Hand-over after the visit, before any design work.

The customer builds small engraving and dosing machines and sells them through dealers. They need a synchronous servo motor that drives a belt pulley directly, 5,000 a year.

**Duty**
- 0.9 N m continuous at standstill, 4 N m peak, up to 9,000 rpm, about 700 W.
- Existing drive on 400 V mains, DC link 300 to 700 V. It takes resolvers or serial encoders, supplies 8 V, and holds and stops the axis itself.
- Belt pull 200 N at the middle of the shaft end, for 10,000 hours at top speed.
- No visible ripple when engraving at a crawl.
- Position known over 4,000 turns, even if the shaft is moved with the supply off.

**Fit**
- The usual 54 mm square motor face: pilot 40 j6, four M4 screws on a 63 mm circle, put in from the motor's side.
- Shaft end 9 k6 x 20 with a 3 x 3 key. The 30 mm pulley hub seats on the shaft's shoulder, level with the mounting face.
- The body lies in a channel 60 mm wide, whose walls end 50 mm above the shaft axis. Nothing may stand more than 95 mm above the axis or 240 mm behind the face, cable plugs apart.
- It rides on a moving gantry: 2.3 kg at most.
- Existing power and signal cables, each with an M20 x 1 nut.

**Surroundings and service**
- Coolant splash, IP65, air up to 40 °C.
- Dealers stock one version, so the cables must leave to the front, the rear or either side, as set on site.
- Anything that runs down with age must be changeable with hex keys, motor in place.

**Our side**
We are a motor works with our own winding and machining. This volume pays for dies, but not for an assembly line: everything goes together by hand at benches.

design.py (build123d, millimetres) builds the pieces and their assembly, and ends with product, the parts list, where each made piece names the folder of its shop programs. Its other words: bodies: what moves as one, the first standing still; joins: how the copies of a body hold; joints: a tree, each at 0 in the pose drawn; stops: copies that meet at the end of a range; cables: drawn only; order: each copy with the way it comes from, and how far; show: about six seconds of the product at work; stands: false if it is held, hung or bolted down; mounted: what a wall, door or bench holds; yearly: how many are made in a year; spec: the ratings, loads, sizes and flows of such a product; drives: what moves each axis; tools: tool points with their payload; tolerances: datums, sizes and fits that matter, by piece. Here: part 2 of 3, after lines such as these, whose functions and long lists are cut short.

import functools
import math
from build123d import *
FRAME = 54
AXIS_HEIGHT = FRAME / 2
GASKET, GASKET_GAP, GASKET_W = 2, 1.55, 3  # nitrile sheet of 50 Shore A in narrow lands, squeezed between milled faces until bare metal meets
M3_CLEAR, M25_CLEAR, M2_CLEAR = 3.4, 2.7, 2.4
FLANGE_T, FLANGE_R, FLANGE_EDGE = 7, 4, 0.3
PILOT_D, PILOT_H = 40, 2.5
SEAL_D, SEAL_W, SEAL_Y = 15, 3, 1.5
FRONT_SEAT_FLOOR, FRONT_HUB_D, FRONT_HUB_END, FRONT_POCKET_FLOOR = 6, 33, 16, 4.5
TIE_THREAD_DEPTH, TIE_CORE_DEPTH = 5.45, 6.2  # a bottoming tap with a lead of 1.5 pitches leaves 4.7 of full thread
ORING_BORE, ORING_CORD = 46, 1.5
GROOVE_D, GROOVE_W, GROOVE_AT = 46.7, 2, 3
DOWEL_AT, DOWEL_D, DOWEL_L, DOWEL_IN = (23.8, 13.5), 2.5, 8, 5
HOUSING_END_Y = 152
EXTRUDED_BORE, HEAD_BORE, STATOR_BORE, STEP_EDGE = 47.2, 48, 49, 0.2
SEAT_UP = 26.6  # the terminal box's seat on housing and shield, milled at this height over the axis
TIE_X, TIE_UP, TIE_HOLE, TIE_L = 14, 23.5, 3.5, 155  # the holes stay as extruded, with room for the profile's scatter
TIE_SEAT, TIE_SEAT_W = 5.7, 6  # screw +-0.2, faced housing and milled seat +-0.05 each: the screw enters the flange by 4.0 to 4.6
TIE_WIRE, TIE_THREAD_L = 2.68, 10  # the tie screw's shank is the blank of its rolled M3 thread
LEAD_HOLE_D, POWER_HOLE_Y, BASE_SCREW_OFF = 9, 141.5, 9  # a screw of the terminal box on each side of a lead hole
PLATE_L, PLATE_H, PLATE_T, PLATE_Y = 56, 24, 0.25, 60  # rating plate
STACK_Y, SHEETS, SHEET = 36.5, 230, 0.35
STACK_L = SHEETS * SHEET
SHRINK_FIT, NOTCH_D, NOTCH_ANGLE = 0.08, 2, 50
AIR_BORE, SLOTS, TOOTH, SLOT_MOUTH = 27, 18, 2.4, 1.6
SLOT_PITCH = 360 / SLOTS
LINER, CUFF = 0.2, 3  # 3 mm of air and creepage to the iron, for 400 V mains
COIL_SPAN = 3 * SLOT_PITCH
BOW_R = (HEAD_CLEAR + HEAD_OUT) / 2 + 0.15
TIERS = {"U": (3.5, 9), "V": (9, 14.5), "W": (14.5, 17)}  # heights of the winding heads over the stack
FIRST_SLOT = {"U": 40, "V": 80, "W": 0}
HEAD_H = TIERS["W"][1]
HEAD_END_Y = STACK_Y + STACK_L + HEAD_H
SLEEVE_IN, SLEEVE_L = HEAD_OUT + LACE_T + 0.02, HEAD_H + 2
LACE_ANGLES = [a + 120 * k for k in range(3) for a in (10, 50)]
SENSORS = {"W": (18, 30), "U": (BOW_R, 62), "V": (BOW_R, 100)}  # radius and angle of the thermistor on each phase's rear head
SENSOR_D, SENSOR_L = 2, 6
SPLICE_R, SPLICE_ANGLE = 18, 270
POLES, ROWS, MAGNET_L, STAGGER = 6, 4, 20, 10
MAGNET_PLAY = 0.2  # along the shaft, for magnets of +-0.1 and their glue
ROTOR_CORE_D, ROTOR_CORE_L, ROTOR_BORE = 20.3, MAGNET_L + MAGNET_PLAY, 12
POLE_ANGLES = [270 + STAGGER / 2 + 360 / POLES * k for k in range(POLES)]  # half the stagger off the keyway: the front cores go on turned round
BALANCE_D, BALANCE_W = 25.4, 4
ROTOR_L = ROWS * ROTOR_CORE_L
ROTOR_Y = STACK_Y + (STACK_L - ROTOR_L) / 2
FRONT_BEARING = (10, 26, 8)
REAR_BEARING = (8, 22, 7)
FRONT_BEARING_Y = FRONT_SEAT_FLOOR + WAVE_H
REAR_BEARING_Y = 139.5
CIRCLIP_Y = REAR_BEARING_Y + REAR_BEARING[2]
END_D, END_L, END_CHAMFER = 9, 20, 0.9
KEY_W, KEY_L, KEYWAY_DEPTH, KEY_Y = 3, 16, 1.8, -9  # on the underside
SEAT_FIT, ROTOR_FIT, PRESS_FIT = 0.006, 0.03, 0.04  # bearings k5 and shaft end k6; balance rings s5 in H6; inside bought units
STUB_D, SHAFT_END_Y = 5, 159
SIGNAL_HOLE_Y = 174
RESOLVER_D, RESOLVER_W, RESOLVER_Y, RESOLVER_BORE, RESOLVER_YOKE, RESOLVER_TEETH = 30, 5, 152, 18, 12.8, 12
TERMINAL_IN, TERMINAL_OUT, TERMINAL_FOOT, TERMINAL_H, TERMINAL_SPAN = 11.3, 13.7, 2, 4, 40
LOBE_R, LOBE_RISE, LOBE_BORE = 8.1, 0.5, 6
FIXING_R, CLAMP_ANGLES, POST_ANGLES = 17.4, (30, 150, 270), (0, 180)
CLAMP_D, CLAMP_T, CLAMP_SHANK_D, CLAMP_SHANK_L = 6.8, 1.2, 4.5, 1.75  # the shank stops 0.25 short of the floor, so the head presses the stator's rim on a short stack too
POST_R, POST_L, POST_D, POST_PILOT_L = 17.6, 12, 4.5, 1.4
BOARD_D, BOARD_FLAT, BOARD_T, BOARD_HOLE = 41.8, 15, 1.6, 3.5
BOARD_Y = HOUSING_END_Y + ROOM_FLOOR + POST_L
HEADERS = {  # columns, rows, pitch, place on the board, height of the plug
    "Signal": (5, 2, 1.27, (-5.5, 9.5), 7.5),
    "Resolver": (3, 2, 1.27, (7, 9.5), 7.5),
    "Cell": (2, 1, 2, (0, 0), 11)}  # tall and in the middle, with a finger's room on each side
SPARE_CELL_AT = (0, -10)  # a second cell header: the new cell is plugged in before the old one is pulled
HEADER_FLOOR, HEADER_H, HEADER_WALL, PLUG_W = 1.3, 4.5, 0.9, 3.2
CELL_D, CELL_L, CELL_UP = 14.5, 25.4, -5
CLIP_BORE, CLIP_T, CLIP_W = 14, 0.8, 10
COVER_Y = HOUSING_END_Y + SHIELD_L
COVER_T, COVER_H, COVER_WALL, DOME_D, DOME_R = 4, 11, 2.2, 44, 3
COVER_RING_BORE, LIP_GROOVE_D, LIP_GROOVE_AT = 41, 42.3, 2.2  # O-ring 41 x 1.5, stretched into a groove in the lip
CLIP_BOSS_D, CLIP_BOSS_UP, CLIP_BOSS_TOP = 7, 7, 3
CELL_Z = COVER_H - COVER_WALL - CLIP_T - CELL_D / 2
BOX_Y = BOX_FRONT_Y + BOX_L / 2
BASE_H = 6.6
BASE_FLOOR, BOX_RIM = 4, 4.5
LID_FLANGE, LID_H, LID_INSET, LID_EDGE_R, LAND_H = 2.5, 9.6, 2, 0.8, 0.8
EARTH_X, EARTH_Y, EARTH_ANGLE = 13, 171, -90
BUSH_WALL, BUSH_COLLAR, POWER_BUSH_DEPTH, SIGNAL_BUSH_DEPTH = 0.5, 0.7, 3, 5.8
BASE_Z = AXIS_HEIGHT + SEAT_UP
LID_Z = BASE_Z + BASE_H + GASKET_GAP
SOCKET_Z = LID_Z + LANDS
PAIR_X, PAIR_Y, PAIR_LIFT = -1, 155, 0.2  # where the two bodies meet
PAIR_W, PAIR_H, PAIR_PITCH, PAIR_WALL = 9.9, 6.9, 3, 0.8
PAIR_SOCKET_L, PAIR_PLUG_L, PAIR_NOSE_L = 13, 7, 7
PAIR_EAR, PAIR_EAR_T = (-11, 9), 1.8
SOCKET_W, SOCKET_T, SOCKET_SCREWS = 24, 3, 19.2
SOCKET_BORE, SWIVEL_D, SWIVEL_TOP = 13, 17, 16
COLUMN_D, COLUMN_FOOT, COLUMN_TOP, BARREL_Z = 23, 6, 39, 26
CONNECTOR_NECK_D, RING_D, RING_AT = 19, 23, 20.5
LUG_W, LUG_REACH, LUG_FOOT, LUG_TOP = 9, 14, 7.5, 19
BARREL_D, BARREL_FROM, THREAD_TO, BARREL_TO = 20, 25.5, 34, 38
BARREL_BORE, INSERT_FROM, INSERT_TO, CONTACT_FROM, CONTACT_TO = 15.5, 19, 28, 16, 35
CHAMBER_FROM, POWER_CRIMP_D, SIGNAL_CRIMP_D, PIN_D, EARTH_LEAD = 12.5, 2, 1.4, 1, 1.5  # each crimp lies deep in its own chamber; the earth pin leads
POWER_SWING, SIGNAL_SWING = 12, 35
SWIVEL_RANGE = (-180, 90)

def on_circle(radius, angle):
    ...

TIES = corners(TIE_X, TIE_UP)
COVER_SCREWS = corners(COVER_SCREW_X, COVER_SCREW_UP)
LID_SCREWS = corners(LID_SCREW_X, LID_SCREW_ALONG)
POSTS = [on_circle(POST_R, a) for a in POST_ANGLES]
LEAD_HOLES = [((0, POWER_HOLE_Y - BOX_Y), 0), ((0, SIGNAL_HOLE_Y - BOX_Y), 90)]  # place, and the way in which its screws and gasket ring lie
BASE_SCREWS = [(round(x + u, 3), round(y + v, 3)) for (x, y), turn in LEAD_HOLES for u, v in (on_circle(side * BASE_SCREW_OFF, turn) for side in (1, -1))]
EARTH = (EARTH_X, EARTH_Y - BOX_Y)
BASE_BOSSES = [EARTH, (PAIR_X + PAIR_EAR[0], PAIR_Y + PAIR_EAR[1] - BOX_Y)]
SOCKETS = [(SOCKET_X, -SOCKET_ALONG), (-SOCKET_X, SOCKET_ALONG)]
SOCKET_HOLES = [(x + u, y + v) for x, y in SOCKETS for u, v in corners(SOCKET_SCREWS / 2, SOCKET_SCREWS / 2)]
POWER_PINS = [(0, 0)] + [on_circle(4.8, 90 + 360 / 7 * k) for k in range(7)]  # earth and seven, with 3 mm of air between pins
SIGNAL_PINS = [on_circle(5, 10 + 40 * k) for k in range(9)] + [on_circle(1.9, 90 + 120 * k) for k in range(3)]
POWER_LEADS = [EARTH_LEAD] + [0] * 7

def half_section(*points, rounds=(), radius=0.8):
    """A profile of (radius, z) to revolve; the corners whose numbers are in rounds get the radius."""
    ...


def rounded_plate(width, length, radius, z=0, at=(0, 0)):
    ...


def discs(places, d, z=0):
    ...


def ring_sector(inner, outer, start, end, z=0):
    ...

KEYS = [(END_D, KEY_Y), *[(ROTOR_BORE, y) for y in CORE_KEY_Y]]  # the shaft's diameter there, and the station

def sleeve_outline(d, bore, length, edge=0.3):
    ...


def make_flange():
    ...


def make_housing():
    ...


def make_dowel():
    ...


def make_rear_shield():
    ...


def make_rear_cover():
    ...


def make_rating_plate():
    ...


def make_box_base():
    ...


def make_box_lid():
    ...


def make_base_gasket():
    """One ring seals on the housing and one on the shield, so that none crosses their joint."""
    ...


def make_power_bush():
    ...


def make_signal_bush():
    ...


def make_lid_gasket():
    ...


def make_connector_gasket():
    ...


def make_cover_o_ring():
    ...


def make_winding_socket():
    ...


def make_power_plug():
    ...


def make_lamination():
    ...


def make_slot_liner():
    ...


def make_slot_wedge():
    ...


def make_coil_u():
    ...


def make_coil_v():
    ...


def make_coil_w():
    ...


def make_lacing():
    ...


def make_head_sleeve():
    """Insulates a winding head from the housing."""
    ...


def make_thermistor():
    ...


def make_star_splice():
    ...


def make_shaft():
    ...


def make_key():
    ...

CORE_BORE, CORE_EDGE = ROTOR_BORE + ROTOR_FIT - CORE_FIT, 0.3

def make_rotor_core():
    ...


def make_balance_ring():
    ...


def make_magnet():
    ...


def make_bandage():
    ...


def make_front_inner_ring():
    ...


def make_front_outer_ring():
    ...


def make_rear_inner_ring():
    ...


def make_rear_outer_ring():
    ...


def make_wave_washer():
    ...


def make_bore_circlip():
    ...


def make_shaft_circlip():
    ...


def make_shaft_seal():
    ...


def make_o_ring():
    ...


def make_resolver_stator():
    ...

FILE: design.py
def make_resolver_clamp():
    """Three of these hold the stator at any angle."""
    with BuildPart() as clamp:
        extrude(discs([(0, 0)], CLAMP_D), amount=CLAMP_T)
        extrude(discs([(0, 0)], CLAMP_SHANK_D), amount=-CLAMP_SHANK_L)
        Hole(M25_CLEAR / 2)
    return clamp.part


def make_resolver_coil():
    with BuildPart() as winding:
        with BuildSketch(Plane.YZ.offset(RESOLVER_BORE / 2 + 1)):
            RectangleRounded(4.2, RESOLVER_W + 3.6, 1.6)
            Rectangle(2, RESOLVER_W, mode=Mode.SUBTRACT)
        extrude(amount=2.4)
    return winding.part


def make_resolver_terminal():
    """It stays inside the clamps, however the stator is turned."""
    sides = (90 - TERMINAL_SPAN / 2, 90 + TERMINAL_SPAN / 2)
    with BuildPart() as terminal:
        extrude(ring_sector(RESOLVER_YOKE, TERMINAL_OUT, *sides), amount=TERMINAL_FOOT)
        extrude(ring_sector(TERMINAL_IN, TERMINAL_OUT, *sides, TERMINAL_FOOT), amount=TERMINAL_H - TERMINAL_FOOT)
    return terminal.part


def make_resolver_rotor():
    with BuildPart() as rotor:
        with BuildSketch():
            with BuildLine():
                Spline([on_circle(LOBE_R + LOBE_RISE * math.cos(math.radians(3 * a)), a) for a in range(0, 360, 15)], periodic=True)
            make_face()
            Circle(LOBE_BORE / 2, mode=Mode.SUBTRACT)
        extrude(amount=RESOLVER_W)
        chamfer(rotor.edges().filter_by(GeomType.CIRCLE), 0.2)
    return rotor.part


def make_tolerance_ring():
    with BuildPart() as ring:
        revolve(half_section(*sleeve_outline(LOBE_BORE + 0.04, STUB_D - 0.04, RESOLVER_W, 0.2)), Axis.Z)
    return ring.part


def make_standoff():
    """Round, and pressed into the board; the board's screw passes through it."""
    pilot = (BOARD_HOLE + PRESS_FIT) / 2
    with BuildPart() as standoff:
        revolve(half_section((M25_CLEAR / 2, 0), (POST_D / 2, 0), (POST_D / 2, POST_L), (pilot, POST_L), (pilot, POST_L + POST_PILOT_L - 0.2),
                             (pilot - 0.2, POST_L + POST_PILOT_L), (M25_CLEAR / 2, POST_L + POST_PILOT_L)), Axis.Z)
    return standoff.part


def make_feedback_board():
    with BuildPart() as board:
        with BuildSketch():
            Circle(BOARD_D / 2)
            with Locations((0, BOARD_FLAT)):  # the resolver's leads pass this edge
                Rectangle(BOARD_D, BOARD_D, align=(Align.CENTER, Align.MIN), mode=Mode.SUBTRACT)
            with Locations(*POSTS):
                Circle(BOARD_HOLE / 2, mode=Mode.SUBTRACT)
        extrude(amount=BOARD_T)
    return board.part


def plug_length(name):
    columns, _, pitch, *_ = HEADERS[name]
    return columns * pitch + 0.65


def plug_section(name, tight=0):
    with BuildSketch(Plane.XY.offset(HEADER_FLOOR)) as section:
        Rectangle(plug_length(name) + tight, PLUG_W + tight)
        with Locations((0, PLUG_W / 2)):  # the key
            Rectangle(0.8, 0.8)
    return section.sketch


def header(name):
    with BuildPart() as socket:
        extrude(rounded_plate(plug_length(name) + 2 * HEADER_WALL, PLUG_W + 2 * HEADER_WALL, 0.2), amount=HEADER_H)
        extrude(plug_section(name), amount=HEADER_H, mode=Mode.SUBTRACT)
    return socket.part


def plug(name):
    with BuildPart() as housing:
        extrude(plug_section(name, PRESS_FIT), amount=HEADERS[name][-1] - HEADER_FLOOR)
    return housing.part


def make_signal_header():
    return header("Signal")


def make_signal_plug():
    return plug("Signal")  # passes its lead bush with all its wires


def make_resolver_header():
    return header("Resolver")


def make_resolver_plug():
    return plug("Resolver")


def make_cell_header():
    return header("Cell")


def make_cell_plug():
    return plug("Cell")


def make_cell():
    end = CELL_L / 2
    with BuildPart() as cell:
        revolve(half_section((0, -end), (CELL_D / 2, -end), (CELL_D / 2, end - 1.1), (2.8, end - 1.1), (2.8, end), (0, end), rounds=(1, 2), radius=0.6), Axis.Z)
    return cell.part


def make_cell_clip():
    rise = CLIP_BOSS_TOP - CELL_Z
    reach = CLIP_BOSS_UP - CELL_UP
    with BuildPart() as clip:
        with BuildSketch(Plane.YZ):
            Circle(CELL_D / 2 + CLIP_T)
            with Locations((0, rise)):
                Rectangle(reach + 4, 2 * CLIP_T, align=(Align.MIN, Align.MAX))
            Circle(CLIP_BORE / 2, mode=Mode.SUBTRACT)
        extrude(amount=CLIP_W / 2, both=True)
        extrude(discs([(0, reach)], M3_CLEAR, rise), amount=-2 * CLIP_T, mode=Mode.SUBTRACT)
    return clip.part


# ---------------------------------------------------------------- connectors
def make_connector_socket():
    with BuildPart() as socket:
        extrude(rounded_plate(SOCKET_W, SOCKET_W, 2.5), amount=SOCKET_T)
        chamfer(socket.edges().group_by(Axis.Z)[-1], 0.3)
        revolve(half_section((0, SOCKET_T), (COLUMN_D / 2 - 0.7, SOCKET_T), (COLUMN_D / 2 - 0.7, COLUMN_FOOT), (SWIVEL_D / 2, COLUMN_FOOT),
                             (SWIVEL_D / 2, SWIVEL_TOP - 0.5), (SWIVEL_D / 2 - 0.5, SWIVEL_TOP), (0, SWIVEL_TOP)), Axis.Z)
        extrude(ring_sector(SWIVEL_D / 2 - 1, SWIVEL_D / 2 + 1.4, SWIVEL_RANGE[1] + 35, SWIVEL_RANGE[0] + 325, COLUMN_FOOT), amount=2)  # stop nose
        Hole(SOCKET_BORE / 2)
        with GridLocations(SOCKET_SCREWS, SOCKET_SCREWS, 2, 2):
            Hole(M2_CLEAR / 2)
    return socket.part


BARREL_AXIS = Axis((0, 0, BARREL_Z), (1, 0, 0))
BARREL_PLANE = Plane((0, 0, BARREL_Z), x_dir=(0, 1, 0), z_dir=(1, 0, 0))


def make_connector_head():
    r, neck, ring = COLUMN_D / 2, CONNECTOR_NECK_D / 2, RING_D / 2
    with BuildPart() as head:
        revolve(half_section((0, COLUMN_FOOT), (r - 0.4, COLUMN_FOOT), (r, COLUMN_FOOT + 0.4), (r, COLUMN_TOP - 0.4), (r - 0.4, COLUMN_TOP),
                             (r - 1.8, COLUMN_TOP), (r - 2, COLUMN_TOP - 0.4), (r - 2.2, COLUMN_TOP), (0, COLUMN_TOP)), Axis.Z)
        revolve(BARREL_PLANE * half_section((0, 0), (neck, 0), (neck, RING_AT - 2.5), (ring, RING_AT - 1), (ring, RING_AT + 1), (ring - 1, RING_AT + 2.2),
                                            (ring - 1.2, BARREL_FROM - 0.5), (ring - 1.7, BARREL_FROM), (0, BARREL_FROM), rounds=(3, 4), radius=1), BARREL_AXIS)
        for side, foot in ((-1, LUG_FOOT), (1, COLUMN_FOOT + 0.4)):
            extrude(rounded_plate(LUG_REACH, LUG_W, 1, foot, (side * LUG_REACH / 2, 0)), amount=LUG_TOP - foot)
        extrude(discs([(0, 0)], SWIVEL_D + 0.1, COLUMN_FOOT), amount=COLUMN_TOP - COLUMN_FOOT - 3, mode=Mode.SUBTRACT)
        extrude(ring_sector(SWIVEL_D / 2 - 1, SWIVEL_D / 2 + 1.6, 35, 325, COLUMN_FOOT), amount=2.2, mode=Mode.SUBTRACT)  # track of the stop nose
        revolve(BARREL_PLANE * half_section((0, 0), (BARREL_BORE / 2, 0), (BARREL_BORE / 2, INSERT_FROM), (BARREL_BORE / 2 + 1, INSERT_FROM),
                                            (BARREL_BORE / 2 + 1, BARREL_FROM), (0, BARREL_FROM)), BARREL_AXIS, mode=Mode.SUBTRACT)
    return head.part


def make_connector_barrel():
    r, bore, shank = BARREL_D / 2, BARREL_BORE / 2, (BARREL_BORE + PRESS_FIT) / 2 + 1
    crests = [(r - depth, BARREL_FROM + k + along) for k in range(int(THREAD_TO - BARREL_FROM)) for depth, along in ((0.55, 0.1), (0, 0.45), (0, 0.6), (0.55, 0.9))]
    with BuildPart() as barrel:
        revolve(half_section((bore, INSERT_FROM), (shank, INSERT_FROM), (shank, BARREL_FROM), (r - 0.55, BARREL_FROM), *crests, (r - 0.6, THREAD_TO),
                             (r - 0.6, BARREL_TO - 0.5), (r - 1.1, BARREL_TO), (bore + 0.6, BARREL_TO), (bore + 0.6, INSERT_TO), (bore, INSERT_TO)), Axis.Z)
        extrude(rounded_plate(1.6, 2, 0.3, INSERT_TO, (0, bore + 0.3)), amount=BARREL_TO - INSERT_TO - 1)  # the plug's key
    return barrel.part


def contact_insert(pins, crimp_d, leads):
    with BuildPart() as insert:
        extrude(discs([(0, 0)], BARREL_BORE + PRESS_FIT, INSERT_FROM), amount=INSERT_TO - INSERT_FROM)
        extrude(discs([(0, 0)], BARREL_BORE - 0.3, INSERT_FROM), amount=CHAMBER_FROM - INSERT_FROM)
        extrude(discs(pins, PIN_D - PRESS_FIT, INSERT_FROM), amount=INSERT_TO - INSERT_FROM, mode=Mode.SUBTRACT)
        for pin, lead in zip(pins, leads):
            extrude(discs([pin], crimp_d + 0.3, CHAMBER_FROM), amount=INSERT_FROM + lead - CHAMBER_FROM, mode=Mode.SUBTRACT)
    return insert.part


def contact(crimp_d):
    r = PIN_D / 2
    with BuildPart() as pin:
        revolve(half_section((0, CONTACT_FROM), (crimp_d / 2, CONTACT_FROM), (crimp_d / 2, INSERT_FROM), (r, INSERT_FROM), (r, CONTACT_TO - r), (0.4 * r, CONTACT_TO), (0, CONTACT_TO)), Axis.Z)
    return pin.part


def make_power_insert():
    return contact_insert(POWER_PINS, POWER_CRIMP_D, POWER_LEADS)


def make_signal_insert():
    return contact_insert(SIGNAL_PINS, SIGNAL_CRIMP_D, [0] * len(SIGNAL_PINS))


def make_power_contact():
    return contact(POWER_CRIMP_D)


def make_signal_contact():
    return contact(SIGNAL_CRIMP_D)


EARTH_LUG_T, EARTH_LUG_BARREL, EARTH_LUG_L = 1, 3.8, 9
LOCK_D, LOCK_W, LOCK_T = 6.2, 1.3, 0.8  # DIN 127 B, pressed flat


def make_earth_lug():
    with BuildPart() as lug:
        with BuildSketch():
            Circle(2.85)
            Rectangle(4.8, 2.8, align=(Align.MIN, Align.CENTER))
            Circle(1.6, mode=Mode.SUBTRACT)
        extrude(amount=EARTH_LUG_T)
        with BuildSketch(Plane.YZ.offset(4.2)):
            with Locations((0, EARTH_LUG_BARREL / 2)):
                Circle(EARTH_LUG_BARREL / 2)
                Circle(EARTH_LUG_BARREL / 2 - EARTH_LUG_T, mode=Mode.SUBTRACT)
        extrude(amount=EARTH_LUG_L - 4.2)
    return lug.part


def make_lock_washer():
    with BuildPart() as washer:
        extrude(ring_sector(LOCK_D / 2 - LOCK_W, LOCK_D / 2, 3, 357), amount=LOCK_T)
    return washer.part


# ---------------------------------------------------------------- screws, ISO 4762
CAP_HEADS = {2: (3.8, 1.5, 1.1), 2.5: (4.5, 2, 1.4), 3: (5.5, 2.5, 1.6)}  # head, key, depth of the socket


def cap_head(d):
    r = CAP_HEADS[d][0] / 2
    return [(r, 0), (r, 0.9 * d), (r - 0.09 * d, d), (0, d)]


def cap_screw(d, length, shank=None):
    _, key, depth = CAP_HEADS[d]
    with BuildPart() as screw:
        revolve(half_section((0, -length), (0.38 * d, -length), (d / 2, 0.12 * d - length), *(shank or [(d / 2, 0)]), *cap_head(d)), Axis.Z)
        with BuildSketch(Plane.XY.offset(d)):
            RegularPolygon(key / 2, 6, major_radius=False)
        extrude(amount=-depth, mode=Mode.SUBTRACT)
    return screw.part


def make_tie_screw():
    run_out = TIE_THREAD_L - TIE_L
    return cap_screw(3, TIE_L, [(1.5, run_out), (TIE_WIRE / 2, run_out), (TIE_WIRE / 2, 0)])


def make_screw_m3x10():
    return cap_screw(3, 10)


def make_screw_m3x8():
    return cap_screw(3, 8)


def make_screw_m3x6():
    return cap_screw(3, 6)


def make_screw_m25x20():
    return cap_screw(2.5, 20)


def make_screw_m25x8():
    return cap_screw(2.5, 8)


def make_screw_m2x6():
    return cap_screw(2, 6)


# ---------------------------------------------------------------- places
def station(y, turn=0, at=(0, 0)):
    """On the shaft's axis at y: the piece's z points to the rear, its y up."""
    return Plane((0, y, AXIS_HEIGHT), x_dir=(-1, 0, 0), z_dir=(0, 1, 0)).location * Location((0, 0, 0), (0, 0, turn)) * Pos(*at)


def on_box(z, at=(0, 0), turn=0):
    return Location((at[0], BOX_Y + at[1], z), (0, 0, turn))


SQUEEZE = (GASKET - GASKET_GAP) / 2
POWER_HEAD = on_box(SOCKET_Z, SOCKETS[0], POWER_SWING)
SIGNAL_HEAD = on_box(SOCKET_Z, SOCKETS[1], SIGNAL_SWING)
POWER_BARREL, SIGNAL_BARREL = POWER_HEAD * BARREL_PLANE.location, SIGNAL_HEAD * BARREL_PLANE.location
ON_BOARD = {name: station(BOARD_Y + BOARD_T, at=place) for name, (*_, place, _) in HEADERS.items()}
CELL_HEADER_PLACES = [ON_BOARD["Cell"], station(BOARD_Y + BOARD_T, at=SPARE_CELL_AT)]
CELL_PLACE = station(COVER_Y + CELL_Z, at=(0, CELL_UP))
EARTH_PLACE = on_box(BASE_Z + BASE_H, EARTH, EARTH_ANGLE)
PAIR_PLACE = on_box(BASE_Z + BASE_FLOOR + PAIR_LIFT, (PAIR_X, PAIR_Y - BOX_Y))
SENSOR_PLACES = [station(STACK_Y + STACK_L + TIERS[phase][1], angle, (radius, 0)) for phase, (radius, angle) in SENSORS.items()]
CORE_PLACES = [station(ROTOR_Y + (row + 0.5) * ROTOR_CORE_L) * Rot(0, 180 * (row < ROWS / 2), 0) * Pos(0, 0, -ROTOR_CORE_L / 2) for row in range(ROWS)]
MAGNET_PLACES = [station(ROTOR_Y + row * ROTOR_CORE_L + MAGNET_PLAY / 2, angle - STAGGER * (row < ROWS / 2)) for row in range(ROWS) for angle in POLE_ANGLES]
SLOT_ANGLES = [SLOT_PITCH * k for k in range(SLOTS)]
STACK_MIDDLE_Y = STACK_Y + STACK_L / 2
LACING_Y = [STACK_MIDDLE_Y + side * (STACK_L + HEAD_H + TIERS["U"][0]) / 2 for side in (-1, 1)]
RESOLVER_END_Y = RESOLVER_Y + RESOLVER_W

if __name__ == "__main__":
    lamination, liner, wedge, lacing = make_lamination(), make_slot_liner(), make_slot_wedge(), make_lacing()
    coil_u, coil_v, coil_w, head_sleeve = make_coil_u(), make_coil_v(), make_coil_w(), make_head_sleeve()
    core, balance_ring, magnet, o_ring = make_rotor_core(), make_balance_ring(), make_magnet(), make_o_ring()
    resolver_coil, resolver_clamp, standoff = make_resolver_coil(), make_resolver_clamp(), make_standoff()
    dowel, key, thermistor, base_gasket = make_dowel(), make_key(), make_thermistor(), make_base_gasket()
    socket, head, barrel, socket_gasket = make_connector_socket(), make_connector_head(), make_connector_barrel(), make_connector_gasket()
    power_contact, signal_contact, cell_header = make_power_contact(), make_signal_contact(), make_cell_header()
    tie_screw, m3x10, m3x8, m3x6 = make_tie_screw(), make_screw_m3x10(), make_screw_m3x8(), make_screw_m3x6()
    m25x20, m25x8, m2x6 = make_screw_m25x20(), make_screw_m25x8(), make_screw_m2x6()
    assembly = Compound(children=[
        station(FLANGE_T) * make_housing(),  # Housing-1
        station(0) * make_flange(),  # Flange-1
        station(HOUSING_END_Y) * make_rear_shield(),  # Rear shield-1
        station(COVER_Y) * make_rear_cover(),  # Rear cover-1
        station(COVER_Y - LIP_GROOVE_AT) * make_cover_o_ring(),  # Cover O-ring-1
        *[station(y) * o_ring for y in (FLANGE_T + GROOVE_AT, HOUSING_END_Y - GROOVE_AT)],  # O-ring
        *[station(y, at=DOWEL_AT) * dowel for y in (FLANGE_T + DOWEL_IN - DOWEL_L, HOUSING_END_Y - DOWEL_IN)],  # Dowel
        *[station(HOUSING_END_Y + TIE_SEAT, at=p) * tie_screw for p in TIES],  # Tie screw
        *[station(COVER_Y + COVER_T, at=p) * m3x10 for p in COVER_SCREWS],  # Cover screw
        Plane.YZ.offset(FRAME / 2).location * Pos(PLATE_Y, AXIS_HEIGHT) * make_rating_plate(),  # Rating plate-1
        *[station(STACK_Y + k * SHEET) * lamination for k in range(SHEETS)],  # Lamination
        *[station(STACK_Y - CUFF, a) * liner for a in SLOT_ANGLES],  # Slot liner
        *[station(STACK_Y - CUFF, a) * wedge for a in SLOT_ANGLES],  # Slot wedge
        *[station(STACK_MIDDLE_Y, FIRST_SLOT["U"] + 120 * k) * coil_u for k in range(3)],  # Coil U
        *[station(STACK_MIDDLE_Y, FIRST_SLOT["V"] + 120 * k) * coil_v for k in range(3)],  # Coil V
        *[station(STACK_MIDDLE_Y, FIRST_SLOT["W"] + 120 * k) * coil_w for k in range(3)],  # Coil W
        *[station(y, a) * lacing for y in LACING_Y for a in LACE_ANGLES],  # Lacing
        *[station(y) * head_sleeve for y in (STACK_Y - SLEEVE_L, STACK_Y + STACK_L)],  # Head sleeve
        *[place * thermistor for place in SENSOR_PLACES],  # Thermistor
        station(HEAD_END_Y, SPLICE_ANGLE, (SPLICE_R, 0)) * make_star_splice(),  # Star splice-1
        station(0) * make_shaft(),  # Shaft-1
        *[Location((0, y, AXIS_HEIGHT - d / 2 + KEYWAY_DEPTH), (180, 0, 90)) * key for d, y in KEYS],  # Key
        *[place * core for place in CORE_PLACES],  # Rotor core
        *[station(y) * balance_ring for y in (ROTOR_Y - BALANCE_W, ROTOR_Y + ROTOR_L)],  # Balance ring
        *[place * magnet for place in MAGNET_PLACES],  # Magnet
        station(ROTOR_Y - BALANCE_W) * make_bandage(),  # Bandage-1
        station(SEAL_Y) * make_shaft_seal(),  # Shaft seal-1
        station(FRONT_SEAT_FLOOR) * make_wave_washer(),  # Wave washer-1
        station(FRONT_BEARING_Y) * make_front_inner_ring(),  # Front bearing inner ring-1
        station(FRONT_BEARING_Y) * make_front_outer_ring(),  # Front bearing outer ring-1
        station(REAR_BEARING_Y) * make_rear_inner_ring(),  # Rear bearing inner ring-1
        station(REAR_BEARING_Y) * make_rear_outer_ring(),  # Rear bearing outer ring-1
        station(CIRCLIP_Y) * make_bore_circlip(),  # Bore circlip-1
        station(CIRCLIP_Y) * make_shaft_circlip(),  # Shaft circlip-1
        station(RESOLVER_Y) * make_tolerance_ring(),  # Tolerance ring-1
        station(RESOLVER_Y) * make_resolver_rotor(),  # Resolver rotor-1
        station(RESOLVER_Y) * make_resolver_stator(),  # Resolver stator-1
        *[station(RESOLVER_Y + RESOLVER_W / 2, 360 / RESOLVER_TEETH * k) * resolver_coil for k in range(RESOLVER_TEETH)],  # Resolver coil
        station(RESOLVER_END_Y) * make_resolver_terminal(),  # Resolver terminal-1
        *[station(RESOLVER_END_Y, a, (FIXING_R, 0)) * resolver_clamp for a in CLAMP_ANGLES],  # Resolver clamp
        *[station(RESOLVER_END_Y + CLAMP_T, a, (FIXING_R, 0)) * m25x8 for a in CLAMP_ANGLES],  # Resolver screw
        *[station(BOARD_Y - POST_L, at=p) * standoff for p in POSTS],  # Standoff
        station(BOARD_Y) * make_feedback_board(),  # Feedback board-1
        *[station(BOARD_Y + BOARD_T, at=p) * m25x20 for p in POSTS],  # Board screw
        ON_BOARD["Signal"] * make_signal_header(),  # Signal header-1
        ON_BOARD["Signal"] * make_signal_plug(),  # Signal plug-1
        ON_BOARD["Resolver"] * make_resolver_header(),  # Resolver header-1
        ON_BOARD["Resolver"] * make_resolver_plug(),  # Resolver plug-1
        *[place * cell_header for place in CELL_HEADER_PLACES],  # Cell header
        ON_BOARD["Cell"] * make_cell_plug(),  # Cell plug-1
        CELL_PLACE * Rot(0, 90, 0) * make_cell(),  # Cell-1
        CELL_PLACE * make_cell_clip(),  # Cell clip-1
        station(COVER_Y + CLIP_BOSS_TOP - 2 * CLIP_T, at=(0, CLIP_BOSS_UP)) * Rot(180, 0, 0) * m3x6,  # Clip screw-1
        *[on_box(BASE_Z - SQUEEZE, place, turn) * base_gasket for place, turn in LEAD_HOLES],  # Base gasket
        on_box(BASE_Z, LEAD_HOLES[0][0]) * make_power_bush(),  # Power lead bush-1
        on_box(BASE_Z, LEAD_HOLES[1][0]) * make_signal_bush(),  # Signal lead bush-1
        on_box(BASE_Z) * make_box_base(),  # Box base-1
        *[on_box(BASE_Z + BASE_FLOOR, p) * m3x8 for p in BASE_SCREWS],  # Base screw
        EARTH_PLACE * make_earth_lug(),  # Earth lug-1
        EARTH_PLACE * Pos(0, 0, EARTH_LUG_T) * make_lock_washer(),  # Earth washer-1
        EARTH_PLACE * Pos(0, 0, EARTH_LUG_T + LOCK_T) * m3x6,  # Earth screw-1
        PAIR_PLACE * make_winding_socket(),  # Winding socket-1
        on_box(BASE_Z + BASE_H + PAIR_EAR_T, BASE_BOSSES[1]) * m3x6,  # Socket screw-1
        PAIR_PLACE * make_power_plug(),  # Power plug-1
        on_box(BASE_Z + BASE_H - SQUEEZE) * make_lid_gasket(),  # Lid gasket-1
        on_box(LID_Z) * make_box_lid(),  # Box lid-1
        *[on_box(LID_Z + LID_FLANGE, p) * m3x10 for p in LID_SCREWS],  # Lid screw
        *[on_box(SOCKET_Z - GASKET_GAP - SQUEEZE, p) * socket_gasket for p in SOCKETS],  # Connector gasket
        *[on_box(SOCKET_Z + SOCKET_T, p) * m2x6 for p in SOCKET_HOLES],  # Connector screw
        on_box(SOCKET_Z, SOCKETS[0]) * socket,  # Power socket-1
        POWER_HEAD * head,  # Power head-1
        POWER_BARREL * barrel,  # Power barrel-1
        POWER_BARREL * make_power_insert(),  # Power insert-1
        *[POWER_BARREL * Pos(*p, lead) * power_contact for p, lead in zip(POWER_PINS, POWER_LEADS)],  # Power contact
        on_box(SOCKET_Z, SOCKETS[1], 180) * socket,  # Signal socket-1
        SIGNAL_HEAD * head,  # Signal head-1
        SIGNAL_BARREL * barrel,  # Signal barrel-1
        SIGNAL_BARREL * make_signal_insert(),  # Signal insert-1
        *[SIGNAL_BARREL * Pos(*p) * signal_contact for p in SIGNAL_PINS],  # Signal contact
    ])

# ---------------------------------------------------------------- wiring
REARWARD, FORWARD, UP = [0, 1, 0], [0, -1, 0], [0, 0, 1]
PHASE_WIRE, SENSOR_WIRE, SIGNAL_WIRE = 1.6, 0.9, 0.8
LINK_WIRE = 1.1  # the winding's own wire in class F sleeving of 0.2 wall, between coils and to the star splice
LINK_LEVELS = {"U": 6.6, "V": 4.4, "W": 5.5}  # behind the top tier
TAP_R, LINK_R, STAR_R = 18.3, 19.8, 16.5


def spot(place, x=0, y=0, z=0):
    return [round(v, 2) for v in (place * Pos(x, y, z)).position]


def heading(place, x=0, y=0, z=0):
    return [round(v, 3) for v in (place * Pos(x, y, z)).position - place.position]


def wire(d, colour, *through):
    return {"d": d, "finish": f"{colour} plastic", "through": list(through)}


def in_bore(radius, angle, y, way):
    """A point behind the winding; way is a direction, or 1 or -1 for round the shaft."""
    return ["frame", spot(station(y, angle), radius), heading(station(y, angle), y=way) if way in (1, -1) else way]


def to_contact(body, head, pin, lead=0):
    """Up a connector's column, where the wire twists with the swivel, and round to a contact."""
    x, y = -0.8 * pin[1], 0.8 * pin[0]
    return [["frame", spot(head, x, y, -1.5), UP], [body, spot(head, x, y, SWIVEL_TOP), UP],
            [body, spot(head, x + BARREL_Z + pin[1] - SWIVEL_TOP, pin[0], BARREL_Z + pin[1]), heading(head, 1)],
            [body, spot(head, CONTACT_FROM + lead, pin[0], BARREL_Z + pin[1]), heading(head, 1)]]


def through_floor(x, y):
    return [["frame", [round(x, 2), round(y, 2), round(z, 2)], UP] for z in (BASE_Z - 2.5, BASE_Z + BASE_FLOOR)]


def pair_way(x, column, row):
    return PAIR_PLACE * Pos(x, column * PAIR_PITCH, (PAIR_H - PAIR_PITCH) / 2 + row * PAIR_PITCH)


def to_socket(hole, column, row):
    """Up the lead hole, over the screw beside it, and round in a U to the winding's socket."""
    end, turn = pair_way(-PAIR_SOCKET_L, column, row), 5.4 - 0.8 * row
    over = (BASE_H - 1.2) * (1 - row) + 2.6 * row - PAIR_LIFT
    return [*through_floor(hole[0], POWER_HOLE_Y + hole[1]), *[["frame", spot(end, x, -2 * turn, over), [-1, 0, 0]] for x in (turn, 0)],
            ["frame", spot(end, -turn, -turn, over / 2), REARWARD], ["frame", spot(end), [1, 0, 0]]]


def from_plug(d, colour, column, row, pin):
    return wire(d, colour, ["frame", spot(pair_way(PAIR_PLUG_L, column, row)), [1, 0, 0]], *to_contact("power head", POWER_HEAD, POWER_PINS[pin]))


def coil_end(phase, k, leg, way):
    """The wire at one leg of a coil, from its head to behind the top tier; a leg under that tier is reached at its bow."""
    angle, y = FIRST_SLOT[phase] + 120 * k + leg * COIL_SPAN, STACK_Y + STACK_L + TIERS[phase][1]
    radius = BOW_R if 0 < angle % 120 < COIL_SPAN else TAP_R
    points = [in_bore(radius, angle, y, way)] + ([in_bore(radius, angle, HEAD_END_Y, way)] if y < HEAD_END_Y else [])
    return points if way == REARWARD else points[::-1]


def phase_wires(phase, colour, hole, column, pin):
    """All coils are wound alike and fed at their second leg. The leads enter at 60 (W), 100 (U) and 140 degrees (V): 120 electrical degrees apart."""
    first, y = FIRST_SLOT[phase], HEAD_END_Y + LINK_LEVELS[phase]
    links = [wire(LINK_WIRE, "brown", *coil_end(phase, k, 0, REARWARD), *[in_bore(LINK_R, first + 120 * k - a, y, -1) for a in (14, 46)], *coil_end(phase, k - 1, 1, FORWARD))
             for k in (0, 2)]
    splice = station(HEAD_END_Y + 1.6, SPLICE_ANGLE, (SPLICE_R + LINK_LEVELS["W"] - LINK_LEVELS[phase], -4))
    star = wire(LINK_WIRE, "brown", *coil_end(phase, 1, 0, REARWARD), *[in_bore(STAR_R, a, y, 1) for a in range(first + 140, SPLICE_ANGLE - 30, 30)],
                ["frame", spot(splice), heading(splice, y=1)])
    over = [in_bore(LINK_R - 1.5, 116, POWER_HOLE_Y - 1, -1)] if phase == "V" else []
    return [wire(PHASE_WIRE, colour, *coil_end(phase, 0, 1, REARWARD), *over, *to_socket(hole, column, 0)), *links, star, from_plug(PHASE_WIRE, colour, column, 0, pin)]


def sensor_end(k, side, way):
    """A thermistor's wire, from its bead to behind the top tier."""
    bead = spot(SENSOR_PLACES[k], 0, side * SENSOR_L / 3, SENSOR_D)
    points = [["frame", bead, way]] + ([["frame", [bead[0], HEAD_END_Y + SENSOR_D, bead[2]], way]] if bead[1] < HEAD_END_Y else [])
    return points if way == REARWARD else points[::-1]


def thermistor_wires():
    """The three beads in series."""
    angles = [angle for _, angle in SENSORS.values()]
    links = [wire(SENSOR_WIRE, "yellow", *sensor_end(k, 1, REARWARD), in_bore(BOW_R - 1, (angles[k] + angles[k + 1]) / 2, HEAD_END_Y + 6.3, 1), *sensor_end(k + 1, -1, FORWARD))
             for k in range(2)]
    return [*links, wire(SENSOR_WIRE, "white", *sensor_end(0, -1, REARWARD), in_bore(TAP_R, 55, POWER_HOLE_Y + 1.5, 1), *to_socket((-1.8, 2.4), 0, 1)),
            wire(SENSOR_WIRE, "white", *sensor_end(2, 1, REARWARD), in_bore(LINK_R, 97, POWER_HOLE_Y - 1, REARWARD), *to_socket((0.2, 3), 1, 1)),
            from_plug(SENSOR_WIRE, "white", 0, 1, 1), from_plug(SENSOR_WIRE, "white", 1, 1, 7)]


def plug_way(name, k):
    columns, rows, pitch, _, height = HEADERS[name]
    return ON_BOARD[name] * Pos((k // rows - (columns - 1) / 2) * pitch, (k % rows - (rows - 1) / 2) * pitch, height)


def signal_wire(k, colour):
    x, y, _ = heading(SIGNAL_HEAD, -0.45 * SIGNAL_PINS[k][1], 0.45 * SIGNAL_PINS[k][0])
    start = plug_way("Signal", k)
    return wire(SIGNAL_WIRE, colour, ["frame", spot(start), REARWARD], ["frame", spot(start, 1, 3, 3), UP],
                ["frame", [x, round(SIGNAL_HOLE_Y + y, 2), AXIS_HEIGHT + SEAT_UP - SIGNAL_BUSH_DEPTH], UP], through_floor(x, SIGNAL_HOLE_Y + y)[1],
                *to_contact("signal head", SIGNAL_HEAD, SIGNAL_PINS[k]))


def resolver_wire(k, colour):
    """With a loop under the board, for the 60 degrees each way by which the stator may be turned."""
    start, end, loop = station(RESOLVER_END_Y + TERMINAL_H, 90 + 6 * (2.5 - k), ((TERMINAL_IN + TERMINAL_OUT) / 2, 0)), plug_way("Resolver", k), 3.6
    under, turn = station(BOARD_Y - 2.4, at=(k - 7, TERMINAL_IN + 0.7)), 2.6
    return wire(SIGNAL_WIRE, colour, ["frame", spot(start), REARWARD], ["frame", spot(under), heading(under, -1)], ["frame", spot(under, -turn, turn), UP],
                ["frame", spot(under, 0, 2 * turn), heading(under, 1)],
                ["frame", spot(end, -1, 2 * loop, -HEADERS["Resolver"][-1] - BOARD_T), REARWARD], ["frame", spot(end, 0, 2 * loop), REARWARD],
                ["frame", spot(end, 0, loop, loop), [0, 0, -1]], ["frame", spot(end), FORWARD])


def cell_wire(k, colour):
    """With a loop, so that the cover can be lifted off far enough to pull the plug."""
    side, start = 2 * k - 1, plug_way("Cell", k)
    end = CELL_PLACE * Pos(side * CELL_L / 2, 0, 0)
    loop = [((3, 0, 2.6), (1, 0, 0)), ((11, -4, 0), (0, -1, -0.6)), ((7, -12, -3.5), (-1, -0.3, 0)), ((4, -13.5, -0.5), (0, -0.3, 1)), ((7, -14, 2.5), (1, 0.2, 0.1)),
            ((15.5, -6, 8.5), (0, 0.2, 1))]
    return wire(SIGNAL_WIRE, colour, ["frame", spot(start), REARWARD], *[["frame", spot(start, side * u, v, w), heading(start, side * i, j, n)] for (u, v, w), (i, j, n) in loop],
                ["frame", spot(end), heading(end, -side)])


RESOLVER_COLOURS = ["white", "brown", "red", "black", "yellow", "blue"]


# ---------------------------------------------------------------- the product
def copies(name, count, first=1):
    return [f"{name}-{k}" for k in range(first, first + count)]


def made(folder, material, finish):
    return {"folder": folder, "material": material, "finish": finish}


def bought(name, material, finish, grams, **more):
    return {"bought": name, "material": material, "finish": finish, "grams": grams, **more}


def screw(size, finish="blackened steel"):
    return {"bought": f"ISO4762 {size}", "finish": finish}


def connector(kind, name, pins):
    return {f"{kind} socket": bought(name, "zinc", "black paint", 19),
            f"{kind} head": bought(name, "zinc", "black paint", 57),
            f"{kind} barrel": bought(name, "brass", "brass", 12),
            f"{kind} insert": bought(name, "PA6-GF30 V0", "dark grey plastic", 3.6),
            f"{kind} contact": bought(name, "brass", "gold", pins)}


def put(names, way=None, travel=None, **more):
    step = {"put": [names] if isinstance(names, str) else names, **more}
    return {**step, "from": way, "travel": travel} if way else step


def band(d, z, size):
    """The limits of a round face on a piece's axis, from its size as drawn."""
    return {"at": [d / 2, 0, z], "size": size}


def head_copies(kind, pins):
    return [f"{kind} head-1", f"{kind} barrel-1", f"{kind} insert-1", *copies(f"{kind} contact", len(pins))]


def swivel(kind, place, swing, **more):
    return {"name": f"{kind.lower()} swivel", "type": "hinge", "on": "frame", "moves": f"{kind.lower()} head", "at": spot(place, z=COLUMN_FOOT), "axis": UP,
            "range": [end - swing for end in SWIVEL_RANGE], "holds_by": [f"{kind} head-1", f"{kind} socket-1"], **more}


COIL_WIRE = "enamelled copper winding wire 0.6 mm, class F: stator coil of 28 turns"  # the wire is bought, the maker winds it
RESOLVER = "variable reluctance resolver 30 x 5, 3 pole pairs, 7 V 10 kHz"
POWER_CONNECTOR = "angled swivel connector M20 x 1 with friction lock, 7 pins and leading earth, 630 V 14 A, IP65"
SIGNAL_CONNECTOR = "angled swivel connector M20 x 1 with friction lock, 12 pins, 60 V 3 A, IP65"
LAMINATIONS, LINERS, WEDGES, MAGNETS = copies("Lamination", SHEETS), copies("Slot liner", SLOTS), copies("Slot wedge", SLOTS), copies("Magnet", ROWS * POLES)
COIL_IN_SLOT = {round((FIRST_SLOT[p] + 120 * k + leg) / SLOT_PITCH) % SLOTS: f"Coil {p}-{k + 1}" for p in TIERS for k in range(3) for leg in (0, COIL_SPAN)}
CORES, THERMISTORS = copies("Rotor core", ROWS), copies("Thermistor", len(SENSORS))
RESOLVER_STATOR = ["Resolver stator-1", "Resolver terminal-1", *copies("Resolver coil", RESOLVER_TEETH)]
FRONT_RINGS, REAR_RINGS = ([f"{end} bearing inner ring-1", f"{end} bearing outer ring-1"] for end in ("Front", "Rear"))
POWER_HEAD_COPIES, SIGNAL_HEAD_COPIES = head_copies("Power", POWER_PINS), head_copies("Signal", SIGNAL_PINS)

product = {
    "name": "Synchronous servo motor, 54 mm flange",
    "yearly": 5000,
    "pieces": {
        "Housing": made("housing", "aluminium 6063-T6", "black paint"),
        "Flange": {**made("flange", "aluminium A380", "aluminium"),
                   "threads": [{"male": False, "d": 3, "pitch": 0.5, "from": [*p, FLANGE_T], "to": [*p, FLANGE_T - TIE_THREAD_DEPTH]} for p in TIES]},
        "Rear shield": made("rear_shield", "aluminium A380", "black paint"),
        "Rear cover": made("rear_cover", "aluminium A380", "black paint"),
        "Box base": made("box_base", "aluminium A380", "black paint"),
        "Box lid": made("box_lid", "aluminium A380", "black paint"),
        "Base gasket": made("base_gasket", "rubber NBR", "black rubber"),
        "Lid gasket": made("lid_gasket", "rubber NBR", "black rubber"),
        "Connector gasket": made("connector_gasket", "rubber NBR", "black rubber"),
        "Rating plate": made("rating_plate", "PET", "light grey plastic"),
        "Lamination": made("lamination", "electrical steel M270-35A", "steel"),
        "Shaft": made("shaft", "alloy steel 42CrMo4", "steel"),
        "Rotor core": made("rotor_core", "sintered steel", "steel"),
        "Balance ring": made("balance_ring", "brass C360", "brass"),
        "Tie screw": {**made("tie_screw", "bolt steel 23MnB4", "blackened steel"),
                      "threads": [{"male": True, "d": 3, "pitch": 0.5, "from": [0, 0, -TIE_L], "to": [0, 0, TIE_THREAD_L - TIE_L]}]},
        "Feedback board": made("feedback_board", "FR4", "green plastic"),
        "Slot liner": bought("preformed slot liner, aramid and polyester laminate 0.2 mm, class F", "aramid paper", "#e8dfc0 plastic", 0.3),
        "Slot wedge": bought("preformed U slot closure, aramid and polyester laminate 0.25 mm, class F", "aramid paper", "#e8dfc0 plastic", 0.2),
        "Head sleeve": bought("insulating sleeve, aramid and polyester laminate 0.2 mm, class F", "aramid paper", "#e8dfc0 plastic", 0.6),
        "Coil U": bought(COIL_WIRE, "copper", "copper", 17),
        "Coil V": bought(COIL_WIRE, "copper", "copper", 18),
        "Coil W": bought(COIL_WIRE, "copper", "copper", 18),
        "Lacing": bought("polyester lacing tape 1.5 mm", "fabric", "#d9c48a plastic", 0.03),
        "Thermistor": bought("bead of a triple PTC winding thermistor 150 C, DIN 44082, sleeved", "ceramic", "blue plastic", 0.1),
        "Star splice": bought("insulated crimp splice 1.5 mm2, 20 A", "copper", "yellow plastic", 0.5),
        "Magnet": bought("neodymium arc magnet N38SH, 54 degrees x 2.5 x 20, nickel plated, unmagnetised", "neodymium", "nickel", 3.2),
        "Bandage": bought("glass-epoxy rotor sleeve 26 x 0.25 x 88.8", "glass-epoxy", "#c8c08a plastic", 3.4),
        "Key": bought("parallel key DIN6885 A 3 x 3 x 16, steel C45", "steel C45", "bright steel", 1.08),
        "Shaft seal": bought("rotary shaft seal 10 x 15 x 3, FKM", "rubber FKM", "#5a2e24 rubber", 0.6),
        "O-ring": {"bought": f"ORING {ORING_BORE}x{ORING_CORD}", "material": "rubber NBR", "finish": "black rubber"},
        "Cover O-ring": {"bought": f"ORING {COVER_RING_BORE}x{ORING_CORD}", "material": "rubber NBR", "finish": "black rubber"},
        "Dowel": {"bought": f"ISO2338 {DOWEL_D}x{DOWEL_L}", "finish": "bright steel"},
        "Wave washer": bought("wave spring washer for bearing 6000, 25.6 x 21.4 x 0.3, 40 N", "spring steel", "bright steel", 0.365, flexible=True),
        "Front bearing inner ring": {"bought": "BEARING 6000", "grams": 6},
        "Front bearing outer ring": {"bought": "BEARING 6000", "grams": 13},
        "Rear bearing inner ring": {"bought": "BEARING 608", "grams": 4},
        "Rear bearing outer ring": {"bought": "BEARING 608", "grams": 8},
        "Bore circlip": bought("bore circlip DIN 472 22 x 1, groove 23 x 1.1", "spring steel", "blackened spring steel", 1.012, flexible=True),
        "Shaft circlip": bought("shaft circlip DIN 471 8 x 0.8, groove 7.6 x 0.9", "spring steel", "blackened spring steel", 0.235, flexible=True),
        "Tolerance ring": bought("tolerance ring 5 x 6 x 5", "stainless spring steel 301", "stainless steel", 0.2),
        "Resolver rotor": bought(RESOLVER, "electrical steel M270-35A", "steel", 6.8),
        "Resolver stator": bought(RESOLVER, "electrical steel M270-35A", "steel", 11.5),
        "Resolver coil": bought(RESOLVER, "copper", "copper", 0.35),
        "Resolver terminal": bought(RESOLVER, "PBT-GF30", "black plastic", 0.2),
        "Resolver clamp": bought("round synchro clamp M2.5, head 6.8, step 1.75", "stainless steel 303", "stainless steel", 0.45),
        "Standoff": bought("round press-in board spacer 4.5 x 12, bore 2.7, knurled pilot, brass", "brass", "brass", 1.1),
        # The rear room reaches about 100 C at rated load in air of 40 C: cell, plugs and chips are 125 C grades.
        **{f"{name} header": bought(f"shrouded through-hole header, {rows} x {columns} pins at {pitch} mm, 50 V 1 A, to 125 C", "PPS-GF40", "black plastic", 0.25)
           for name, (columns, rows, pitch, *_) in HEADERS.items()},
        **{f"{name} plug": bought(f"keyed crimp plug, {rows} x {columns} ways at {pitch} mm, 50 V 1 A, to 125 C", "PBT-GF30 V0", "white plastic", 0.2)
           for name, (columns, rows, pitch, *_) in HEADERS.items()},
        "Winding socket": bought("keyed crimp socket with fixing ear, 2 x 3 ways at 3 mm, 600 V 14 A, to 125 C", "PBT-GF30 V0", "white plastic", 1.3),
        "Power plug": bought("keyed crimp plug with friction lock, 2 x 3 ways at 3 mm, 600 V 14 A, to 125 C", "PBT-GF30 V0", "white plastic", 1.2),
        "Cell": bought("high-temperature lithium primary cell ER14250S, 3.6 V, 0.8 Ah, to 125 C, with leads", "nickel steel can with filling", "#6a3d9a plastic", 10),
        "Cell clip": bought("heat-stabilised nylon P-clip 14 mm, 10 wide, M3", "PA6", "white plastic", 0.6, flexible=True),
        "Power lead bush": bought("heat-stabilised nylon cable bush for a 9 mm hole, 7.5 long", "PA6", "white plastic", 0.15),
        "Signal lead bush": bought("heat-stabilised nylon cable bush for a 9 mm hole, 10.3 long", "PA6", "white plastic", 0.2),
        "Earth lug": bought("crimp ring terminal M3, bare, 0.5-1.5 mm2", "copper, tinned", "tin", 0.55),
        "Earth washer": bought("spring lock washer M3, DIN 127 B, 3.1 x 6.2 x 0.8", "spring steel", "zinc steel", 0.114),
        **connector("Power", POWER_CONNECTOR, 0.19),
        **connector("Signal", SIGNAL_CONNECTOR, 0.14),
        # All screws but the earth screw go in with medium thread-locker.
        # Their threads are in aluminium: M3, the tie screws too, are tightened to 0.7 N m, M2.5 to 0.4 and M2 to 0.2.
        # The two M3 that bear on plastic take less: the socket screw 0.25 N m, the clip screw 0.1.
        "Cover screw": screw("M3x10"),
        "Lid screw": screw("M3x10"),
        "Base screw": screw("M3x8", "zinc steel"),
        "Clip screw": screw("M3x6", "zinc steel"),
        "Earth screw": screw("M3x6", "zinc steel"),
        "Socket screw": screw("M3x6", "zinc steel"),
        "Connector screw": screw("M2x6"),
        "Resolver screw": screw("M2.5x8", "zinc steel"),
        "Board screw": screw("M2.5x20", "zinc steel"),
    },
    "tolerances": {
        "Housing": {"features": [band(STATOR_BORE, STACK_MIDDLE_Y - FLANGE_T, "H7")]},
        "Lamination": {"features": [band(STATOR_BORE + SHRINK_FIT, SHEET / 2, [-0.07, 0.01])]},
        "Flange": {"features": [band(PILOT_D, -PILOT_H / 2, [-0.005, 0.011])]},  # j6
        "Shaft": {"datums": [[(STUB_D + REAR_BEARING[0]) / 4, 0, RESOLVER_Y], [(ROTOR_BORE + ROTOR_FIT) / 2, 0, STACK_MIDDLE_Y]],
                  "features": [band(END_D + SEAT_FIT, KEY_Y, [-0.005, 0.004]),  # k6
                               *[band(bore + SEAT_FIT, y + width / 2, [-0.005, 0.001])  # k5
                                 for (bore, _, width), y in ((FRONT_BEARING, FRONT_BEARING_Y), (REAR_BEARING, REAR_BEARING_Y))],
                               band(ROTOR_BORE + ROTOR_FIT, STACK_MIDDLE_Y, [-0.002, 0.006])]},  # s5
        "Rotor core": {"features": [band(CORE_BORE, ROTOR_CORE_L / 2, "H6")]},
        "Balance ring": {"features": [band(ROTOR_BORE, BALANCE_W / 2, "H6")]},
    },
    "bodies": {
        "frame": ["Housing-1"],
        "rotor": ["Shaft-1", *copies("Key", len(KEYS)), *CORES, *copies("Balance ring", 2), *MAGNETS, "Bandage-1", FRONT_RINGS[0], REAR_RINGS[0],
                  "Shaft circlip-1", "Tolerance ring-1", "Resolver rotor-1"],
        "power head": POWER_HEAD_COPIES,
        "signal head": SIGNAL_HEAD_COPIES,
    },
    "joins": [
        *[[sheet, "Housing-1", "press"] for sheet in LAMINATIONS],  # the stack is shrunk into the housing at 180 C
        *[[sheet, "Housing-1", "glue"] for sheet in LAMINATIONS],  # and bonded, for the hot motor: a film of heat-curing epoxy, class H, on the stack as it goes in
        *[[a, b, "glue"] for a, b in zip(LAMINATIONS, LAMINATIONS[1:])],  # bonding varnish
        *[[liner, LAMINATIONS[0], "glue"] for liner in LINERS],
        *[[part[k], COIL_IN_SLOT[k], "glue"] for part in (LINERS, WEDGES) for k in range(SLOTS)],
        *[[lace, f"Coil W-{k % 6 // 2 + 1}", "tie"] for k, lace in enumerate(copies("Lacing", 2 * len(LACE_ANGLES)))],
        *[[f"Head sleeve-{end + 1}", f"Lacing-{end * len(LACE_ANGLES) + k + 1}", "glue"] for end in range(2) for k in range(len(LACE_ANGLES))],
        *[[bead, f"Coil {phase}-1", "glue"] for bead, phase in zip(THERMISTORS, SENSORS)], ["Star splice-1", "Coil W-3", "glue"],
        *[[dowel, "Housing-1", "press"] for dowel in copies("Dowel", 2)],
        *[[part, "Shaft-1", "press"] for part in [*copies("Key", len(KEYS)), *CORES, FRONT_RINGS[0], REAR_RINGS[0], "Tolerance ring-1"]],
        *[[part, "Shaft-1", "press"] for part in copies("Balance ring", 2)],  # shrunk on hot, before the magnets
        *[[magnet, CORES[k // POLES], "glue"] for k, magnet in enumerate(MAGNETS)],
        *[["Bandage-1", ring, "glue"] for ring in copies("Balance ring", 2)],
        ["Resolver rotor-1", "Tolerance ring-1", "press"],
        *[[clamp, "Resolver stator-1", "clamp"] for clamp in copies("Resolver clamp", len(CLAMP_ANGLES))],
        ["Shaft seal-1", "Flange-1", "press"],
        ["Shaft circlip-1", "Shaft-1", "snap"], ["Bore circlip-1", "Rear shield-1", "snap"],
        *[[f"{name} header-1", "Feedback board-1", "solder"] for name in HEADERS], ["Cell header-2", "Feedback board-1", "solder"],
        *[[f"{name} plug-1", f"{name} header-1", "press"] for name in HEADERS],  # held by the plug's own friction lock, and pulled by hand
        ["Power plug-1", "Winding socket-1", "press"],
        *[[standoff, "Feedback board-1", "press"] for standoff in copies("Standoff", 2)],
        *[[a, b, "press"] for head, barrel, insert, *pins in (POWER_HEAD_COPIES, SIGNAL_HEAD_COPIES) for a, b in [(barrel, head), (insert, barrel), *[(pin, insert) for pin in pins]]],
        ["Cell clip-1", "Cell-1", "clamp"],
        ["Rating plate-1", "Housing-1", "glue"],
    ],
    "joints": [
        {"name": "shaft", "type": "hinge", "on": "frame", "moves": "rotor", "at": [0, 0, AXIS_HEIGHT], "axis": REARWARD},
        swivel("Power", POWER_HEAD, POWER_SWING, after={"signal swivel": 180 - SIGNAL_SWING}),
        swivel("Signal", SIGNAL_HEAD, SIGNAL_SWING - 180),
    ],
    "stops": [{"joint": f"{kind.lower()} swivel", "at": end - swing, "between": [f"{kind} head-1", f"{kind} socket-1"]}
              for kind, swing in (("Power", POWER_SWING), ("Signal", SIGNAL_SWING - 180)) for end in SWIVEL_RANGE],
    # 84 turns a phase on 0.57 mWb a pole: 18 V per 1000 rpm and 0.215 N m per crest ampere; 9000 rpm.
    "drives": [{"joint": "shaft", "by": ["Coil U-1", "Magnet-1"], "rated": 0.9, "peak": 4, "speed": 54000, "brake": False}],
    "tools": [{"on": "Shaft-1", "at": [0, -END_L / 2, AXIS_HEIGHT], "payload_kg": 20}],
    # The lid's leads are cut long enough to plug them with the lid set aside, and the spare is folded into the box
    # Motor rail: the outside drive's inverter, link 300 to 700 V, 3 A rms standing and 13.4 A rms (19 A crest) at peak torque, by U, V and W of the power
    #   connector, leads of 1 mm2, the power plug and the winding's socket to the first coil of each phase; links join a phase's coils and end in the star splice.
    # Earth: the leading pin of the power connector to the lug under its own screw on the box base, whose bare milled foot is screwed hard on the bare seats of
    #   housing and shield. Pads carry it to the lid and the connectors, and the bare joint faces to flange and cover.
    # Thermistor: a bead on each phase, in series, by the same plug to two contacts of the power connector; the drive reads it, and limits I2t at a stall.
    # Feedback rail: 8 V, 50 mA from the drive, by the signal connector and plug to the board, with one RS-485 pair for turn count and motor data.
    # Resolver: excitation 7 V 10 kHz from the drive, sine and cosine back to it, through the board and the resolver plug.
    # Backup rail: the 3.6 V cell, by the cell plug in either of two headers, each with its own 1 kilohm and low-leakage diode, to the turn counter.
    # No brake and no fan; the drive holds the stop circuit.
    "cables": [
        *phase_wires("U", "black", (0, -2.4), -1, 3), *phase_wires("V", "red", (2.2, -0.2), 1, 5), *phase_wires("W", "blue", (-2, -0.2), 0, 4),
        *thermistor_wires(),
        wire(PHASE_WIRE, "green", ["frame", spot(EARTH_PLACE, EARTH_LUG_L, 0, EARTH_LUG_BARREL / 2), heading(EARTH_PLACE, 1)],
             *to_contact("power head", POWER_HEAD, POWER_PINS[0], EARTH_LEAD)),
        *[signal_wire(k, colour) for k, colour in enumerate(RESOLVER_COLOURS + ["orange", "grey", "green", "purple"])],
        *[resolver_wire(k, colour) for k, colour in enumerate(RESOLVER_COLOURS)],
        cell_wire(0, "black"), cell_wire(1, "red"),
    ],
    "order": [
        {"group": "stator", "steps": [
            put(LAMINATIONS[0]), *[put(sheet, REARWARD, 5) for sheet in LAMINATIONS[1:]],
            put(LINERS, REARWARD, 90), put(WEDGES, REARWARD, 90),  # the inserting machine pushes each wedge in together with its coil
            *[put(copies(f"Coil {phase}", 3), in_place="wound") for phase in TIERS],  # wound on a former, and drawn in through the slot mouths
            put([*THERMISTORS, "Star splice-1"], REARWARD, 15),
            put(copies("Lacing", 2 * len(LACE_ANGLES)), in_place="tied"), put("Head sleeve-1", FORWARD, 22), put("Head sleeve-2", REARWARD, 25)]},
        {"group": "flange", "steps": [put("Flange-1"), put("O-ring-1", REARWARD, 12), put("Wave washer-1", REARWARD, 15)]},
        {"group": "shield", "steps": [put("Rear shield-1"), put(REAR_RINGS, REARWARD, 55), put("Bore circlip-1", REARWARD, 50), put("O-ring-2", FORWARD, 15)]},
        {"group": "rotor", "steps": [
            put("Shaft-1"),
            put("Balance ring-2", FORWARD, 145), put(["Key-2", "Key-3"], [0, 0, -1], 5),
            *[put(part, FORWARD, 145) for part in (*CORES[::-1], "Balance ring-1")],
            *[put(magnet, heading(place, 1), 10) for magnet, place in zip(MAGNETS, MAGNET_PLACES)],
            put("Bandage-1", FORWARD, 145),  # the cured rotor is magnetised in a six-pole fixture that takes it by the keyway, and balanced
            put(FRONT_RINGS, FORWARD, 40), put("@shield", REARWARD, 30), put("Shaft circlip-1", REARWARD, 50)]},
        {"group": "board", "steps": [put("Feedback board-1"), put([*[f"{name} header-1" for name in HEADERS], "Cell header-2"], REARWARD, 10), put(copies("Standoff", 2), FORWARD, 5)]},
        # Each connector comes in one piece, with its leads and their plug; its head is swivelled aside for each screw
        {"group": "lid", "steps": [
            put("Box lid-1"), put(copies("Connector gasket", 2), UP, 10),
            put(["Power socket-1", "Signal socket-1"], UP, 10), put(copies("Connector screw", 8), UP, 25),
            put(SIGNAL_HEAD_COPIES, UP, 15), put(POWER_HEAD_COPIES, UP, 40)]},
        {"group": "cell", "steps": [put("Cell clip-1"), put("Cell-1", [1, 0, 0], 20)]},
        {"group": "cover", "steps": [put("Rear cover-1"), put("Cover O-ring-1", FORWARD, 8), put("@cell", FORWARD, 20), put("Clip screw-1", FORWARD, 20)]},
        put("Housing-1"), put("Dowel-1", FORWARD, 8), put("Dowel-2", REARWARD, 8),
        put("@stator", REARWARD, 135), put("@flange", FORWARD, 15), put("@rotor", REARWARD, 175),
        put(copies("Tie screw", 4), REARWARD, 190), put("Shaft seal-1", FORWARD, 26), put("Key-1", [0, 0, -1], 5),  # a sleeve leads the seal's lip over keyway and shoulder
        put("Tolerance ring-1", REARWARD, 40), put("Resolver rotor-1", REARWARD, 40), put(RESOLVER_STATOR, REARWARD, 42),
